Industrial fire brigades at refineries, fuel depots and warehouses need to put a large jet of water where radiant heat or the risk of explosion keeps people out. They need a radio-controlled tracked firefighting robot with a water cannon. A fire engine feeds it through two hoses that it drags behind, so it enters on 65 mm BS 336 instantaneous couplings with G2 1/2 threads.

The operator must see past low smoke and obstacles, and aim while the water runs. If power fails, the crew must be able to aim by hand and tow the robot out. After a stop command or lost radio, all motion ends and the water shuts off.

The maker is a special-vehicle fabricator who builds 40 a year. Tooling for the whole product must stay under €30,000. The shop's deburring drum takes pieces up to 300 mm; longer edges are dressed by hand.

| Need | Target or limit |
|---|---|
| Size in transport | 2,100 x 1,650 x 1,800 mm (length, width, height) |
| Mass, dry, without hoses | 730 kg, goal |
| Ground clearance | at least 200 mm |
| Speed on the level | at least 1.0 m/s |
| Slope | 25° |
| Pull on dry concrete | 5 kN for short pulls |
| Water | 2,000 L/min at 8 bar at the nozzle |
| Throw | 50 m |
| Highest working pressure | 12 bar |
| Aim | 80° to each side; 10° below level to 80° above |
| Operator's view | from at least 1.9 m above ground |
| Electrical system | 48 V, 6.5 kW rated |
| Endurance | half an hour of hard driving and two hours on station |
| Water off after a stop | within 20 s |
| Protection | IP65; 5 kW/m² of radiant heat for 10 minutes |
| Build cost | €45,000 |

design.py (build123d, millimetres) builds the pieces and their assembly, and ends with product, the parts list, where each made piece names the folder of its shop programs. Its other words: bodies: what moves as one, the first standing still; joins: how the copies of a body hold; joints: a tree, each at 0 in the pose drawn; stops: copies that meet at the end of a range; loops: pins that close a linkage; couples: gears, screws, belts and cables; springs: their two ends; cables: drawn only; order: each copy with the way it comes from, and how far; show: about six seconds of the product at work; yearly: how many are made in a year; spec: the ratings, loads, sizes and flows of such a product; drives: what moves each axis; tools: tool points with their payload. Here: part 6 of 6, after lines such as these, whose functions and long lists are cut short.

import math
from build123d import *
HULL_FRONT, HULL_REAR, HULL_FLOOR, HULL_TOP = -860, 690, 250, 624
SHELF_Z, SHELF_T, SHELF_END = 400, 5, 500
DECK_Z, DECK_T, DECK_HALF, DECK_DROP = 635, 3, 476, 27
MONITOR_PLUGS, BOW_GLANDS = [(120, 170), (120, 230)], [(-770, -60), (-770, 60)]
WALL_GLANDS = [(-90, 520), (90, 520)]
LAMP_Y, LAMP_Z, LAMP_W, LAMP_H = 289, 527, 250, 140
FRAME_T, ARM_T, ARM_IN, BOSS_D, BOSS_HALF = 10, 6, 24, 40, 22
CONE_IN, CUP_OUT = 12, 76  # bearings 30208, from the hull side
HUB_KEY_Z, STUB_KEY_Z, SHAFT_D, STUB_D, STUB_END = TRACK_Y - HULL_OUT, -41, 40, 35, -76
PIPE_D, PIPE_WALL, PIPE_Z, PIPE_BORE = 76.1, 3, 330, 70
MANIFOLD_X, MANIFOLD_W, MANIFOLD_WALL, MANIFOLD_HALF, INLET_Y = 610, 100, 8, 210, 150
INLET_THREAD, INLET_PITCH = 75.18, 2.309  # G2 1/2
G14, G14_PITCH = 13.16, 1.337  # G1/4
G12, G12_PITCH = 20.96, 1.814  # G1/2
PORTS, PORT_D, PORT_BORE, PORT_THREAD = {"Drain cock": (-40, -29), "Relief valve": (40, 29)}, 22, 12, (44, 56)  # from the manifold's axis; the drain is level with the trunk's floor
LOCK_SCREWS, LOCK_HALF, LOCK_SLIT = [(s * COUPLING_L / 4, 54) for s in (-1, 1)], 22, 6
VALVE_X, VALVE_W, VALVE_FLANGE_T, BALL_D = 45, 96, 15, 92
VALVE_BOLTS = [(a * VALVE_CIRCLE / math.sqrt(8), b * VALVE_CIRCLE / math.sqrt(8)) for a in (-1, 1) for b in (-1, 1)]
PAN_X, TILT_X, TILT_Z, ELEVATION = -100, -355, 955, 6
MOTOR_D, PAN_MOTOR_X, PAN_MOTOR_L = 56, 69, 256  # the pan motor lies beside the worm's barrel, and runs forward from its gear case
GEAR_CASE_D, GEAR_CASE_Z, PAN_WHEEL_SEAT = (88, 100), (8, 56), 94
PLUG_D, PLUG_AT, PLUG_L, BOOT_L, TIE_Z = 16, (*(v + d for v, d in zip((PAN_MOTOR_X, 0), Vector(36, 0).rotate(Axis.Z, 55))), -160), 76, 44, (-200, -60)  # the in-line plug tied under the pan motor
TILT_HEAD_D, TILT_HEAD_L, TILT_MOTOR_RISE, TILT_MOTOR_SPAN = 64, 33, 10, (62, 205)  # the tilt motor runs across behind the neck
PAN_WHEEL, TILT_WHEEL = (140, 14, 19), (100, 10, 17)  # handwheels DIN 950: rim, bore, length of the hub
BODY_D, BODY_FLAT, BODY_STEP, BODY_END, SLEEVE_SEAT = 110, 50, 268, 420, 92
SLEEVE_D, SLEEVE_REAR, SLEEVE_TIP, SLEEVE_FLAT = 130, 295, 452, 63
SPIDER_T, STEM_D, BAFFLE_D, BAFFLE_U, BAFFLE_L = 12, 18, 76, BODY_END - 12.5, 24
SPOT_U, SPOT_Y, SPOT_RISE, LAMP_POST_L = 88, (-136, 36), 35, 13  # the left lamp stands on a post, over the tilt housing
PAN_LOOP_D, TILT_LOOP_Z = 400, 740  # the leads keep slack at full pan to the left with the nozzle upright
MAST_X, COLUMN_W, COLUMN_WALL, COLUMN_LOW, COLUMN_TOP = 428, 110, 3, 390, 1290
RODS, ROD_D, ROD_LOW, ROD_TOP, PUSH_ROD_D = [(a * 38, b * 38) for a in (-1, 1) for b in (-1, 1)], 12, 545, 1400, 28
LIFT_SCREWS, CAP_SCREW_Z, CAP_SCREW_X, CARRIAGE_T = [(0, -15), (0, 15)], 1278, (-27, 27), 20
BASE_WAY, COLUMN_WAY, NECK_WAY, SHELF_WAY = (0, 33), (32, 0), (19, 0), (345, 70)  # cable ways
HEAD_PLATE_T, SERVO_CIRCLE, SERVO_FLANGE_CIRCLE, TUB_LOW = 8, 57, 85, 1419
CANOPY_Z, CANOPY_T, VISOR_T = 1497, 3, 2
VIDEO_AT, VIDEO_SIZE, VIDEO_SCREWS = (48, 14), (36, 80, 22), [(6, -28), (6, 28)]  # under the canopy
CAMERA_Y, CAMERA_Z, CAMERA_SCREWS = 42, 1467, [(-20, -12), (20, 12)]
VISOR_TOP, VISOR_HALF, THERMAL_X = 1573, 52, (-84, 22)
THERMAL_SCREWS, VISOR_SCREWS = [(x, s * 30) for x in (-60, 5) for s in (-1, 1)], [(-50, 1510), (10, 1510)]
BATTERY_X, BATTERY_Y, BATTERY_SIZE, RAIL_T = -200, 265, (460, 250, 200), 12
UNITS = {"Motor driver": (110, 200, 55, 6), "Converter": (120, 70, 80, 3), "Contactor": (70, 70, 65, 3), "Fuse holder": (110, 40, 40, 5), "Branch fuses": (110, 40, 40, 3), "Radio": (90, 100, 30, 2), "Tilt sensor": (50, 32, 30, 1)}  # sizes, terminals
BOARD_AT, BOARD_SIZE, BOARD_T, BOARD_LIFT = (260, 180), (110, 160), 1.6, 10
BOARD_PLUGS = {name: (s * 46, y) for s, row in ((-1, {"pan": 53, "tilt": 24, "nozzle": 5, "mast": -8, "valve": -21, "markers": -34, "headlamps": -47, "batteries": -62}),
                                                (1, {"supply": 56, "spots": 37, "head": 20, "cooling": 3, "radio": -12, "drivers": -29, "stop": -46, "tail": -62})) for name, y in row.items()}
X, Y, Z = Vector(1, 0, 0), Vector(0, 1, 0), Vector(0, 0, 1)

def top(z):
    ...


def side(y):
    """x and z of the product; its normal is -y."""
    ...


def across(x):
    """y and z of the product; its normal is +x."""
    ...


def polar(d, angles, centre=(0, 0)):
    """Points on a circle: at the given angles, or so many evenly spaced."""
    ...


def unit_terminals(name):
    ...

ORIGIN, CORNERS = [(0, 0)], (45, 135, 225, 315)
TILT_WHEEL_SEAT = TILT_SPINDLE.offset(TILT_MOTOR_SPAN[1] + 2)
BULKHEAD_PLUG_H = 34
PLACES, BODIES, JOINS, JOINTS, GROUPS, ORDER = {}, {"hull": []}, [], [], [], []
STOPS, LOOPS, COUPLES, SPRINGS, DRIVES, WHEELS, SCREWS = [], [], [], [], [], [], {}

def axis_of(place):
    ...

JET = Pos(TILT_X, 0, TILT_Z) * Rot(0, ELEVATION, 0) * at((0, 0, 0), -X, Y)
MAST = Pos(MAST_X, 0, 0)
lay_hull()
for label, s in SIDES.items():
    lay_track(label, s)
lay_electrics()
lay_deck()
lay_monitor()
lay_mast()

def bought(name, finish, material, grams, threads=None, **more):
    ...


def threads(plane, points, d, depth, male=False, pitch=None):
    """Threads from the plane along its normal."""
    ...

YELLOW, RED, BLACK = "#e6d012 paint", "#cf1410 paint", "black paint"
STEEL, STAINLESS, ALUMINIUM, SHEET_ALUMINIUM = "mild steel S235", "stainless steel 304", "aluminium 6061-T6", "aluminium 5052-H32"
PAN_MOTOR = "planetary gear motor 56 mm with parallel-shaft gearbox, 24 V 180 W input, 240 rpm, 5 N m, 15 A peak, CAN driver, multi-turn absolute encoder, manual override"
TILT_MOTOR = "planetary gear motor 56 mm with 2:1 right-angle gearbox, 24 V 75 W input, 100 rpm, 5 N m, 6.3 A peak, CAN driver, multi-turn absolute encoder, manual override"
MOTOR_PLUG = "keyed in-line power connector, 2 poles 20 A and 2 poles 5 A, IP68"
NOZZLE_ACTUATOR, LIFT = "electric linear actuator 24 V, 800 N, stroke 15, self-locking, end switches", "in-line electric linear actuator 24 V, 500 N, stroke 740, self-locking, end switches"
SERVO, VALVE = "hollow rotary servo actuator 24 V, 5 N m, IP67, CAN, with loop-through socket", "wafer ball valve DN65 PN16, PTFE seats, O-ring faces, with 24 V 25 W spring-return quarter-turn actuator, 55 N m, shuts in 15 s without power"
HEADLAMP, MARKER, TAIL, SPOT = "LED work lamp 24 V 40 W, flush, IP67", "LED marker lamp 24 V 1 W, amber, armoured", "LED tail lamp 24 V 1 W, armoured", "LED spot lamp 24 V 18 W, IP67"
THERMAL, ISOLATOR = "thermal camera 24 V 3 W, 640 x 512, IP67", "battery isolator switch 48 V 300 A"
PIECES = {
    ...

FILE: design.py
    "Tilt sensor": bought("two-axis tilt sensor 24 V 1 W, CAN", "dark grey paint", "aluminium", 100),
    "Video transmitter": bought("three-channel video encoder and transmitter 24 V 10 W, with camera supply, IP67", "dark grey paint", "aluminium", 130, threads(top(0), VIDEO_SCREWS, 4, -9)),
    "Board standoff": bought("hexagon standoff M3 x 10, male-female", "brass", "brass", 2, threads(top(0), ORIGIN, 3, -5, True) + threads(top(BOARD_LIFT), ORIGIN, 3, -7)),
    "Main valve body": bought(VALVE, "stainless steel", "stainless steel 316", 9000, [t for s in (-1, 1) for t in threads(across(s * VALVE_W / 2), VALVE_BOLTS, 16, -22 * s)]),
    "Main valve ball": bought(VALVE, "stainless steel", "stainless steel 316", 1200),
    "Hose coupling": bought("instantaneous male coupling 65 mm BS 336, G2 1/2, with check valve", "aluminium", "aluminium", 750, threads(top(0), ORIGIN, INLET_THREAD, 25, pitch=INLET_PITCH)),
    "Pipe coupling": bought("axially restrained grip pipe coupling 76.1, 16 bar, EPDM sleeve, pipe gap to 10", "stainless steel", STAINLESS, 1300, threads(top(-LOCK_SLIT / 2), LOCK_SCREWS, 8, LOCK_SLIT / 2 - LOCK_HALF)),
    "Drain cock": bought("drain ball cock G1/2, 25 bar", "brass", "brass", 170, threads(top(0), ORIGIN, G12, 14, pitch=G12_PITCH)),
    "Relief valve": bought("pressure relief valve G1/2, set to 14 bar", "brass", "brass", 230, threads(top(0), ORIGIN, G12, 14, pitch=G12_PITCH)),
    "Floor drain": bought("push-in duckbill drain valve for a 30 hole", "black rubber", "rubber EPDM", 6),
    "Cooling valve": bought("water solenoid valve G1/4, 24 V 8 W, 16 bar, closed without power, with strainer", "brass", "brass", 300, threads(top(0), ORIGIN, G14, -9, True)),
    "Spray head": bought("flat-fan spray nozzle G1/4", "chrome", STAINLESS, 60, threads(top(0), ORIGIN, G14, -9, True)),
    "Hose fitting": bought("swivel end G1/4 for 8 mm braided PTFE hose, 100 bar", "chrome", "brass", 25, threads(top(0), ORIGIN, G14, -9, True)),
    "Pressure gauge": bought("back entry pressure gauge 63, 0-16 bar, G1/4", "chrome", STAINLESS, 180, threads(top(0), ORIGIN, G14, -11, True)),
    "Pan gearmotor": bought(PAN_MOTOR, RED, "steel", 3400),
    "Pan gearmotor shaft": bought(PAN_MOTOR, "steel", "steel", 300, threads(top(PAN_WHEEL_SEAT + PAN_WHEEL[2] - 0.5), ORIGIN, 6, -12)),
    "Tilt gearmotor": bought(TILT_MOTOR, RED, "steel", 1700),
    "Tilt gearmotor shaft": bought(TILT_MOTOR, "steel", "steel", 60),
    "Tilt gearmotor spindle": bought(TILT_MOTOR, "steel", "steel", 245, threads(TILT_WHEEL_SEAT.offset(TILT_WHEEL[2] - 0.5), ORIGIN, 6, -12)),
    **{name: bought("spoked handwheel DIN 950, {} across, bore {} with keyway".format(*wheel), BLACK, "aluminium", grams) for name, wheel, grams in (("Pan handwheel", PAN_WHEEL, 290), ("Tilt handwheel", TILT_WHEEL, 120))},
    "Grease plug": bought("screw plug DIN 908 G1/2", "stainless steel", STAINLESS, 48, threads(top(0), ORIGIN, G12, -14, True, G12_PITCH)),
    "Nozzle actuator": bought(NOZZLE_ACTUATOR, "#2a2a2a plastic", "aluminium", 750),
    "Nozzle actuator rod": bought(NOZZLE_ACTUATOR, "chrome", STAINLESS, 120),
    "Lift actuator": bought(LIFT, "aluminium", "aluminium", 2900, threads(top(COLUMN_LOW), LIFT_SCREWS, 6, 16)),
    "Lift rod": bought(LIFT, "chrome", STAINLESS, 900, threads(top(ROD_TOP), ORIGIN, 6, -16)),
    "Pan servo": bought(SERVO, BLACK, "aluminium", 420, threads(top(TUB_LOW), polar(SERVO_FLANGE_CIRCLE, CORNERS), 4, -7)),
    "Pan servo output": bought(SERVO, BLACK, "aluminium", 110, threads(top(ROD_TOP + HEAD_PLATE_T), polar(SERVO_CIRCLE, CORNERS), 5, 11)),
    "Camera": bought("colour camera 24 V 3 W, IP67", "#303038 plastic", "aluminium", 160, threads(top(0), CAMERA_SCREWS, 3, -8)),
    "Thermal camera": bought(THERMAL, BLACK, "aluminium", 700, threads(top(CANOPY_Z), THERMAL_SCREWS, 4, 9) + [t for s in (-1, 1) for t in threads(side(s * (VISOR_HALF - VISOR_T)), VISOR_SCREWS, 4, 9 * s)]),
    "Thermal lens": bought(THERMAL, "#565468 plastic", "glass", 20),
    "Whip aerial": bought("video whip aerial, stud M6", "black plastic", "steel", 25, threads(top(0), ORIGIN, 6, -10, True)),
    "Rod aerial": bought("glass-fibre rod aerial, stud M12", "black plastic", "PA6-GF30", 260, threads(top(0), ORIGIN, 12, -12, True)),
    "Headlamp": bought(HEADLAMP, BLACK, "aluminium", 900),
    "Headlamp reflector": bought(HEADLAMP, "#57555a paint", "PC", 150),
    "Marker lamp": bought(MARKER, "black plastic", "PC", 60),
    "Amber lens": bought(MARKER, "#c8641a plastic", "PC", 25),

    "Tail lamp": bought(TAIL, "black plastic", "PC", 60),
    "Tail lens": bought(TAIL, "#b01010 plastic", "PC", 25),
    "Spot lamp": bought(SPOT, BLACK, "aluminium", 380, threads(top(0), ORIGIN, 8, 11)),
    "Spot lens": bought(SPOT, "#cfc8e6 plastic", "PC", 10),
    "Isolator": bought(ISOLATOR, "black plastic", "PA6-GF30", 260),
    "Isolator knob": bought(ISOLATOR, "#d01820 plastic", "PA6-GF30", 30),
    "Charge socket": bought("charge socket 58 V 40 A, with cap, IP67", "black plastic", "PA6-GF30", 70),
    "Emergency stop": bought("emergency stop button 22 mm, 40 mm head, twist release, 2 NC", "#d01820 plastic", "PA6", 70, threads(top(0), ORIGIN, 22, -14, True, 1)),
    "Stop button nut": bought("hex lock nut M22x1", "brass", "brass", 6, threads(top(0), ORIGIN, 22, 3, pitch=1)),
    "Cable gland": bought("cable gland M20x1.5, with multi-hole insert, IP68", "black plastic", "PA6", 12, threads(top(0), ORIGIN, 20, -10, True, 1.5)),
    "Bulkhead plug": bought("keyed bulkhead power connector M20x1.5, 4 poles 25 A and 4 poles 5 A, with its plug, IP68", "black plastic", "PA6", 45, threads(top(0), ORIGIN, 20, -10, True, 1.5)),
    "Motor plug": bought(MOTOR_PLUG, "chrome", "brass", 55),
    "Plug boot": bought(MOTOR_PLUG, "#c8281c plastic", "PVC", 8),
    "Cable tie": bought("cable tie 7.6 x 1.4", "black plastic", "PA6", 3, flexible=True),
    "Gland nut": bought("hex lock nut M20x1.5", "brass", "brass", 5, threads(top(0), ORIGIN, 20, 3, pitch=1.5)),
}
PIECES["Pivot pin"]["threads"] = threads(top(-ARM_IN - ARM_T - 3), ORIGIN, 12, -19, True)
PIECES["Drive shaft"]["threads"] = threads(top(-2), ORIGIN, SHAFT_D, CONE_IN + 1, True, 1.5)
PIECES["Inlet stub"]["threads"] = threads(top(60), ORIGIN, INLET_THREAD, 20, True, INLET_PITCH)
PIECES["Port stub"]["threads"] = threads(top(PORT_THREAD[0]), ORIGIN, G12, PORT_THREAD[1] - PORT_THREAD[0], True, G12_PITCH)

# ================================================================ Cables and hoses
# 48 V, two 100 Ah packs in parallel, 140 A rated and 340 A for seconds: 250 A fuse, isolator, contactor, branch fuses (all 50 mm2), then 125 A to each driver (25 mm2).
#   Each driver feeds its track motor (3 x 16 mm2) and, by a second cable, that motor's brake and encoder.
#   The charge socket takes 30 A through a 40 A fuse and a blocking diode, so that its pins are dead.
# 24 V, 40 A, from the converter behind the isolator and a 30 A fuse (21 A at full load), by 2 x 6 mm2 and a keyed 60 A plug to the controller board.
#   All loads take 22 A rated, and 35 A with every drive at its peak. Each outlet has a fuse in a holder, changed under the service lid:
#   radio and tilt sensor 0.5 A (CAN); video transmitter and its three cameras 0.8 A; headlamps 3.3 A, spot lamps 1.5 A, markers (a switch each).
# 24 V for the drives and the cooling valve, 16 A rated and 28 A peak, through the board's 30 A stop relay. Rated / peak / fuse, in A:
#   pan 7.5 / 15 / 20 (2.5 mm2, two 12 A pins a pole) and tilt 3.1 / 6.3 / 10 (1 mm2), at 70% efficiency (drivers and multi-turn encoders in the gear motors, CAN);
#   camera servo 0.7 / 1.4 / 2 (a core of its own in the head cable, CAN); main valve 1 / 1.1 / 2 and cooling valve 0.3 / 0.3 / 1 (a switch each);
#   nozzle 1 / 1.3 / 3 and mast 2 / 3 / 5 (a bridge each, limited to 2.1 and 3.3; their end switches are their ranges).
# The stop button cuts all eight drives. One contact is in the contactor's coil: both drivers lose their 48 V and the spring brakes close.
#   The other is in the stop relay's coil: the worms and screws stand, the main valve's spring shuts the water off, and the cooling valve closes.
#   The controller reads that contact and the relay's output, and feeds both coils again only after a reset; it drops them too when the radio is lost.
#   Beyond 10 degrees in any direction, it keeps the main valve shut, and holds the tracks still while the valve closes.
# 5 V and 3.3 V, 0.2 A, made on the board for the controller and the CAN bus, which also reaches both drivers and both packs.
# The other cable ties, edge trim and the mating halves of the plugs are left out
CABLES = []


def port(place, x=0, y=0, z=0, way=Z):
    """Where a cable meets a part, and the way that it leaves."""
    return (place * Pos(x, y, z)).position, (place * Pos(way)).position - place.position


def route(lead, start, way, end, bend):
    """Points and headings along straight runs with rounded corners. A body's name hands what follows to that body."""
    body, nodes = "hull", []
    for item in [start[0], start[0] + start[1] * lead, *way, end[0] + end[1] * lead, end[0]]:
        if isinstance(item, str):
            body = item
        else:
            nodes.append((body, *item) if isinstance(item, tuple) and len(item) == 2 else (body, Vector(item), None))
    points, turns = [p for _, p, _ in nodes], [0] * len(nodes)
    ways = [(b - a).normalized() for a, b in zip(points, points[1:])]
    turns[1:-1] = [0 if node[2] else math.tan(math.radians(a.get_angle(b)) / 2) for a, b, node in zip(ways, ways[1:], nodes[1:])]
    through = [[nodes[1][0], start[0], start[1]]]
    for k, (body, p, heading) in enumerate(nodes[1:-1], 1):
        radius = min(bend, *(0.95 * (points[j] - p).length / (turns[j] + turns[k] + 1e-9) for j in (k - 1, k + 1)))
        if heading or turns[k] < 0.02:
            through.append([body, p, heading or ways[k]])
        else:
            through += [[body, p - ways[k - 1] * radius * turns[k], ways[k - 1]], [body, p + ways[k] * radius * turns[k], ways[k]]]
    return through + [[body, end[0], -end[1]]]


def cable(d, start, end, *way, finish="black rubber", bend=None, on=None, lead=4):
    through = route(lead * d, start, way, end, bend or 5 * d)
    CABLES.append({"d": d, "finish": finish, "through": [[on or body, p, heading] for body, p, heading in through]})


def terminal(name, k, copy=0):
    return port(PLACES[name][copy], *unit_terminals(name)[k], UNITS[name][2] + 10)


def pole(copy, sign):
    """Plus, minus, or with 0 the CAN socket."""
    return port(PLACES["Battery"][copy], BATTERY_SIZE[0] / 2 - 40, 40 * sign, BATTERY_SIZE[2] + (18 if sign else 12))


def plug(name, dy=0):
    x, y = BOARD_PLUGS[name]
    return port(PLACES["Controller board"][0], x, y + dy, BOARD_T + 3.5, X * math.copysign(1, x))


def deck_plug(k, dy, way=1):
    """The plug above the deck, or the socket's tail below it."""
    return port(PLACES["Bulkhead plug"][k], 0, dy, BULKHEAD_PLUG_H if way > 0 else -10, Z * way)


def video(y):
    return port(PLACES["Video transmitter"][0], -VIDEO_SIZE[0] / 2, y, -14, -X)


def deck_gland(at_xy, dx, above=58):
    return [(at_xy[0] + dx, at_xy[1], DECK_Z - 42), (at_xy[0] + dx, at_xy[1], DECK_Z + above)]


def pan_loop(k, last=4):
    """Part of a turn round the pedestal, which tightens or opens as the monitor pans."""
    return [item for j, (x, y) in enumerate(polar(PAN_LOOP_D, (80, 125, 170, 215, 260)[:last], (PAN_X, 0))) for item in (*(["pan"] if j == 2 else []), (x, y, 722 - 8 * k))]


def mast_coil():
    """Five turns round the lift actuator, which stretch as the mast rises; stowed, they have 65 between base and carriage."""
    places = [MAST * Rot(0, 0, 45 - 90 * k) for k in range(21)]
    return [item for k, place in enumerate(places) for item in (*(["mast"] if k == 10 else []), port(place, 38, 0, COLUMN_LOW + 22 + 3.5 * k, -Y))]


def on_jet(u, v, y):
    return (JET * Pos(y, -v, u)).position


def on_mast(xy, z):
    return MAST_X + xy[0], xy[1], z


LIVE, HOSE = "red rubber", "stainless steel"
cable(13, pole(0, 1), pole(1, 1), (40, 0, 570), finish=LIVE)  # pack link, plus
cable(13, pole(0, -1), pole(1, -1), (20, 5, 600))  # pack link, minus
cable(13, pole(0, 1), terminal("Fuse holder", 0), (155, -270, 550), finish=LIVE)  # packs to fuse
cable(13, terminal("Fuse holder", 1), port(PLACES["Isolator"][0], 13, 0, -22, -Z), (170, -335, 510), (-540, -340, 565), (-597, -345, 595), finish=LIVE)  # fuse to isolator
cable(13, port(PLACES["Isolator"][0], -13, 0, -22, -Z), terminal("Contactor", 0), (-600, -335, 590), (-530, -275, 570), (170, -170, 530), finish=LIVE)  # isolator to contactor
cable(16, terminal("Motor driver", 5), port(PLACES["Drive motor"][0], -25, 64, -148, -X), finish="orange rubber")  # left motor
cable(16, terminal("Motor driver", 5, 1), port(PLACES["Drive motor"][1], 25, 64, -148, X), finish="orange rubber")  # right motor
cable(13, terminal("Contactor", 2), terminal("Branch fuses", 1), (300, -260, 560), finish=LIVE)  # contactor to the branch fuses
cable(10, terminal("Branch fuses", 2), terminal("Motor driver", 0), (335, -310, 520), finish=LIVE)  # left driver, plus
cable(10, terminal("Branch fuses", 0), terminal("Motor driver", 0, 1), (245, -310, 585), (325, 0, 560), finish=LIVE)  # right driver, plus
cable(10, pole(0, -1), terminal("Motor driver", 1), (160, -320, 555), (340, -275, 520))  # left driver, minus
cable(10, pole(1, -1), terminal("Motor driver", 1, 1), (160, 230, 550), (340, 230, 515))  # right driver, minus
cable(10, terminal("Converter", 2), plug("supply"), (345, 300, 535), (352, 255, 480))  # 24 V to the board
cable(6, port(PLACES["Charge socket"][0], 6, 0, -26, -Z), terminal("Fuse holder", 2), (-685, -355, 625), (-560, -365, 540), (-480, -385, 520), (100, -365, 515),
      (190, -320, 505), finish=LIVE)  # charge socket, plus
cable(6, port(PLACES["Charge socket"][0], -6, 0, -26, -Z), pole(0, -1), (-660, -340, 650), (-555, -315, 580), (-100, -290, 560))  # charge socket, minus
cable(13, terminal("Contactor", 0), terminal("Fuse holder", 3), (255, -222, 545), finish=LIVE)  # isolated plus to the 30 A fuse
cable(5, terminal("Fuse holder", 4), terminal("Converter", 0), (290, -200, 520), (215, 100, 535), finish=LIVE)  # converter, plus
cable(5, terminal("Motor driver", 1, 1), terminal("Converter", 1), (325, 335, 560))  # converter, minus
cable(6, terminal("Motor driver", 4), port(PLACES["Drive motor"][0], 0, 78, -125, Y), (465, -195, 565))  # left brake and encoder
cable(6, terminal("Motor driver", 4, 1), port(PLACES["Drive motor"][1], 0, 78, -125, Y), (465, 195, 565))  # right brake and encoder
cable(5, plug("drivers"), terminal("Motor driver", 2, 1), (325, 160, 440), (335, 175, 475))  # CAN to the right driver
cable(5, terminal("Motor driver", 3, 1), terminal("Motor driver", 3), (355, 90, 500), (355, -90, 500))  # CAN to the left driver
cable(5, plug("batteries"), pole(1, 0), (185, 135, 450), (60, 230, 530))  # CAN to the right pack
cable(5, pole(1, 0), pole(0, 0), (-35, 150, 540), (-35, -150, 530))  # CAN to the left pack
cable(5, plug("stop"), port(PLACES["Emergency stop"][0], 0, -5, -44, -Z), (345, 110, 470), (490, 85, 560), (550, -80, 592), (605, -225, 585))  # stop button, four cores
cable(5, port(PLACES["Emergency stop"][0], 0, 5, -44, -Z), terminal("Contactor", 1), (330, -190, 545))  # contactor coil
cable(4, plug("tail"), port(PLACES["Tail lamp"][0], way=-Z), (330, 95, 440), (500, 60, 555), (640, 10, 570))  # tail lamp
cable(5, plug("radio"), terminal("Radio", 0), (325, 125, 455), (265, 30, 460))  # radio
cable(5, terminal("Radio", 1), port(PLACES["Rod aerial"][0], 0, 0, -12, -Z), (340, -70, 495), (430, -88, 580))  # aerial
cable(4, terminal("Radio", 0), terminal("Tilt sensor", 0), (300, -90, 468))  # tilt sensor, 24 V and CAN
cable(4, plug("cooling"), port(PLACES["Cooling valve"][0], 30, 15, 24, Y), (330, 75, 410), (470, 105, 300))  # cooling valve
cable(5, plug("valve"), port(PLACES["Main valve body"][0], 55, 30, 150, X), (180, 140, 460))  # main valve
cable(4, plug("mast"), port(MAST, 0, 23, COLUMN_LOW, -Z), (188, 177, 470), (330, 110, 470), (SHELF_WAY[0] + 5, SHELF_WAY[1], SHELF_Z + 45),
      (SHELF_WAY[0] + 5, SHELF_WAY[1], SHELF_Z - 28), (400, 70, 375))  # lift actuator
cable(5, plug("head"), port(MAST, -30, 0, TUB_LOW + 38), (330, 175, 470), (345, 155, 515), (SHELF_WAY[0] - 5, SHELF_WAY[1], SHELF_Z + 45),
      (SHELF_WAY[0] - 5, SHELF_WAY[1], SHELF_Z - 50), on_mast((0, 38), 350), on_mast((0, 38), COLUMN_LOW + 20), *mast_coil(), on_mast(COLUMN_WAY, ROD_LOW - 44),
      on_mast(COLUMN_WAY, ROD_TOP - 34), on_mast(NECK_WAY, ROD_TOP - 8), "camera", on_mast(NECK_WAY, TUB_LOW + 62))  # head, five cores
cable(7, plug("headlamps", -2), port(PLACES["Headlamp"][0], LAMP_W / 2 - 23, 0, -48, X), (180, 136, 485), (-200, 110, 540), (-565, 65, 540), (-785, -80, 520),
      (HULL_FRONT + 45, *WALL_GLANDS[0]), (HULL_FRONT - 56, *WALL_GLANDS[0]))  # left headlamp
cable(7, plug("headlamps", 2), port(PLACES["Headlamp"][1], 23 - LAMP_W / 2, 0, -48, -X), (165, 150, 480), (35, 120, 490), (-605, 75, 545), (HULL_FRONT + 45, *WALL_GLANDS[1]),
      (HULL_FRONT - 56, *WALL_GLANDS[1]))  # right headlamp
cable(4, plug("markers", -2), port(PLACES["Marker lamp"][0], 0, 2.2, 0, -Z), (165, 130, 470), (-200, 95, 560), (-560, 70, 575), *deck_gland(BOW_GLANDS[0], 4.2, 48),
      (-790, -215, 684))  # left front marker
cable(4, plug("markers", 2), port(PLACES["Marker lamp"][1], 0, 2.2, 0, -Z), (165, 155, 480), (-200, 110, 565), (-560, 90, 580), *deck_gland(BOW_GLANDS[1], 4.2, 48),
      (-795, 195, 674))  # right front marker
cable(4, port(PLACES["Marker lamp"][0], 0, -2.2, 0, -Z), port(PLACES["Marker lamp"][2], way=-Z), (-795, -280, 665), (-510, -245, 655), (-475, -250, 670), (-150, -395, 675))  # left side marker
cable(4, port(PLACES["Marker lamp"][1], 0, -2.2, 0, -Z), port(PLACES["Marker lamp"][3], way=-Z), (-770, 290, 640), (-510, 330, 640), (-475, 340, 670), (-150, 395, 675))  # right side marker
cable(8, plug("pan"), deck_plug(0, 3.2, -1), (180, 235, 470), (125, 185, 540))  # pan motor, to the deck
cable(6, plug("tilt"), deck_plug(0, -4.2, -1), (180, 210, 470), (120, 167, 540))  # tilt motor, to the deck
cable(5, plug("nozzle"), deck_plug(1, -3, -1), (180, 190, 490), (125, 220, 540))  # nozzle actuator, to the deck
cable(5, plug("spots"), deck_plug(1, 3, -1), (332, 217, 475), (190, 240, 500), (122, 233, 545))  # spot lamps, to the deck
cable(8, deck_plug(0, 3.2), port(PLACES["Plug boot"][0], 0, 0, BOOT_L), *pan_loop(0, 3), (-285, -95, 735), (-290, -180, 775), bend=90, finish=LIVE)  # pan motor
cable(8, port(PLACES["Plug boot"][1], 0, 0, BOOT_L), port(PLACES["Pan gearmotor"][0], *PLUG_AT[:2], GEAR_CASE_Z[0], -Z), on="pan", finish=LIVE, lead=2)  # its tail
cable(6, deck_plug(0, -4.2), port(PLACES["Tilt gearmotor"][0], MOTOR_D / 2, 110, TILT_HEAD_L / 2, X), *pan_loop(1, 3), (-268, -5, 750), bend=90, finish=LIVE)  # tilt motor
cable(5, deck_plug(1, -3), port(PLACES["Nozzle actuator"][0], -7, -42, 160), *pan_loop(2, 3),
      (-290, -30, 790), (-330, -40, 850), (-385, -45, TILT_LOOP_Z), (-470, -55, TILT_LOOP_Z), "tilt", (-500, -60, 880), on_jet(116, -40, -100), on_jet(122, 70, -102), bend=90, finish=LIVE)  # nozzle actuator
cable(5, deck_plug(1, 3), port(PLACES["Spot lamp"][0], 0, -32, SPOT_RISE, -Y), *pan_loop(3, 3),
      (-305, -15, 790), (-335, -25, 850), (-420, -25, 790), "tilt", (-470, 10, 860), on_jet(80, -66, 74), on_jet(60, 20, 102), on_jet(20, 90, 62), on_jet(5, 135, -60), bend=90, finish=LIVE)  # spot lamps
cable(5, port(PLACES["Spot lamp"][0], 12, -32, 20, -Y), port(PLACES["Spot lamp"][1], 0, -32, SPOT_RISE, -Y), on="tilt", finish=LIVE)  # second spot lamp
cable(8, port(PLACES["Cooling valve"][0], 0, -6, 58), port(PLACES["Hose fitting"][0], 0, 0, 22), (160, 110, 320), (-560, 110, 320), (-620, 90, 350), (-765, -50, 530),
      *deck_gland(BOW_GLANDS[0], -2.2, 73), finish=HOSE)  # left cooling hose
cable(8, port(PLACES["Cooling valve"][0], 0, 6, 58), port(PLACES["Hose fitting"][1], 0, 0, 22), (135, 130, 323), (-565, 115, 348), (-610, 100, 365), (-770, 55, 515),
      *deck_gland(BOW_GLANDS[1], -2.2, 73), finish=HOSE)  # right cooling hose
cable(3, port(MAST, -10, 30, TUB_LOW + 38), video(16), on="camera")  # 24 V and CAN from the servo's loop-through to the video transmitter
cable(3, video(-34), port(PLACES["Camera"][0], 0, 12, -50, -Z), on="camera")  # left camera, supply and video
cable(3, video(34), port(PLACES["Camera"][1], 0, 12, -50, -Z), on="camera")  # right camera
cable(3, video(-2), port(MAST, -25, 4, CANOPY_Z, -Z), on="camera")  # thermal camera
cable(3, port(PLACES["Video transmitter"][0], -12, -VIDEO_SIZE[1] / 2, -18, -Y), port(PLACES["Whip aerial"][0], 0, 0, -10, -Z), on="camera")  # coaxial lead to the video aerial

product = {
    "name": "Tracked firefighting robot",
    "yearly": 40,
    "pieces": PIECES,
    "bodies": BODIES,
    "joins": JOINS,
    "joints": JOINTS,
    "stops": STOPS,
    "loops": LOOPS,
    "couples": COUPLES,
    "springs": SPRINGS,
    "drives": DRIVES,
    "cables": CABLES,
    "order": GROUPS + ORDER,
    "tools": [{"on": "Nozzle sleeve-1", "at": (JET * Pos(0, 0, SLEEVE_TIP)).position, "payload_kg": 3}],  # the water in elbow and nozzle
    "show": [
        {"move": {"left track": -360, "right track": -360, "mast": 400}, "seconds": 1.6},
        {"move": {"pan": 50, "tilt": 40, "camera": 50}, "light": True, "seconds": 1.4},
        {"move": {"pan": -50, "camera": -50, "nozzle": -11}, "seconds": 2},
        {"move": {"pan": 0, "tilt": 0, "camera": 0, "nozzle": 0, "valve": 90, "mast": 0, "left track": 0, "right track": -720}, "seconds": 1.6},
    ],
    "spec": {
        "size": [1861, 1460, 1642],
        "grams": 730000,
        "volts": 48, "watts": 6500, "ip": 65,
        "flows": [{"of": "water", "bar": 12, "in": (MANIFOLD_X + MANIFOLD_W / 2 + 70, -INLET_Y, PIPE_Z), "out": (JET * Pos(BAFFLE_D / 2 + 2, 0, BAFFLE_U + BAFFLE_L)).position,
                   "open": {"valve": 0}, "shut": {"valve": 90}}],
        "loads": [{"on": "Nozzle body-1", "newtons": 2400, "way": -axis_of(JET), "at": (JET * Pos(0, 0, BODY_END)).position},  # the jet's reaction at 12 bar
                  {"on": "Outlet elbow-1", "newtons": 2400, "way": -Z, "at": JET.position},  # with the jet upright
                  {"on": "Pedestal-1", "newtons": 2400, "way": Y, "at": (PAN_X, 0, TILT_Z)},  # with the jet to the side
                  *[{"in": f"{name}-1", "bar": 12} for name in ("Manifold", "Riser pipe", "Return bend", "Outlet elbow", "Nozzle body")]],
        "mates": [["Inlet stub-1", "G2 1/2"], ["Inlet stub-2", "G2 1/2"]],
    },
}
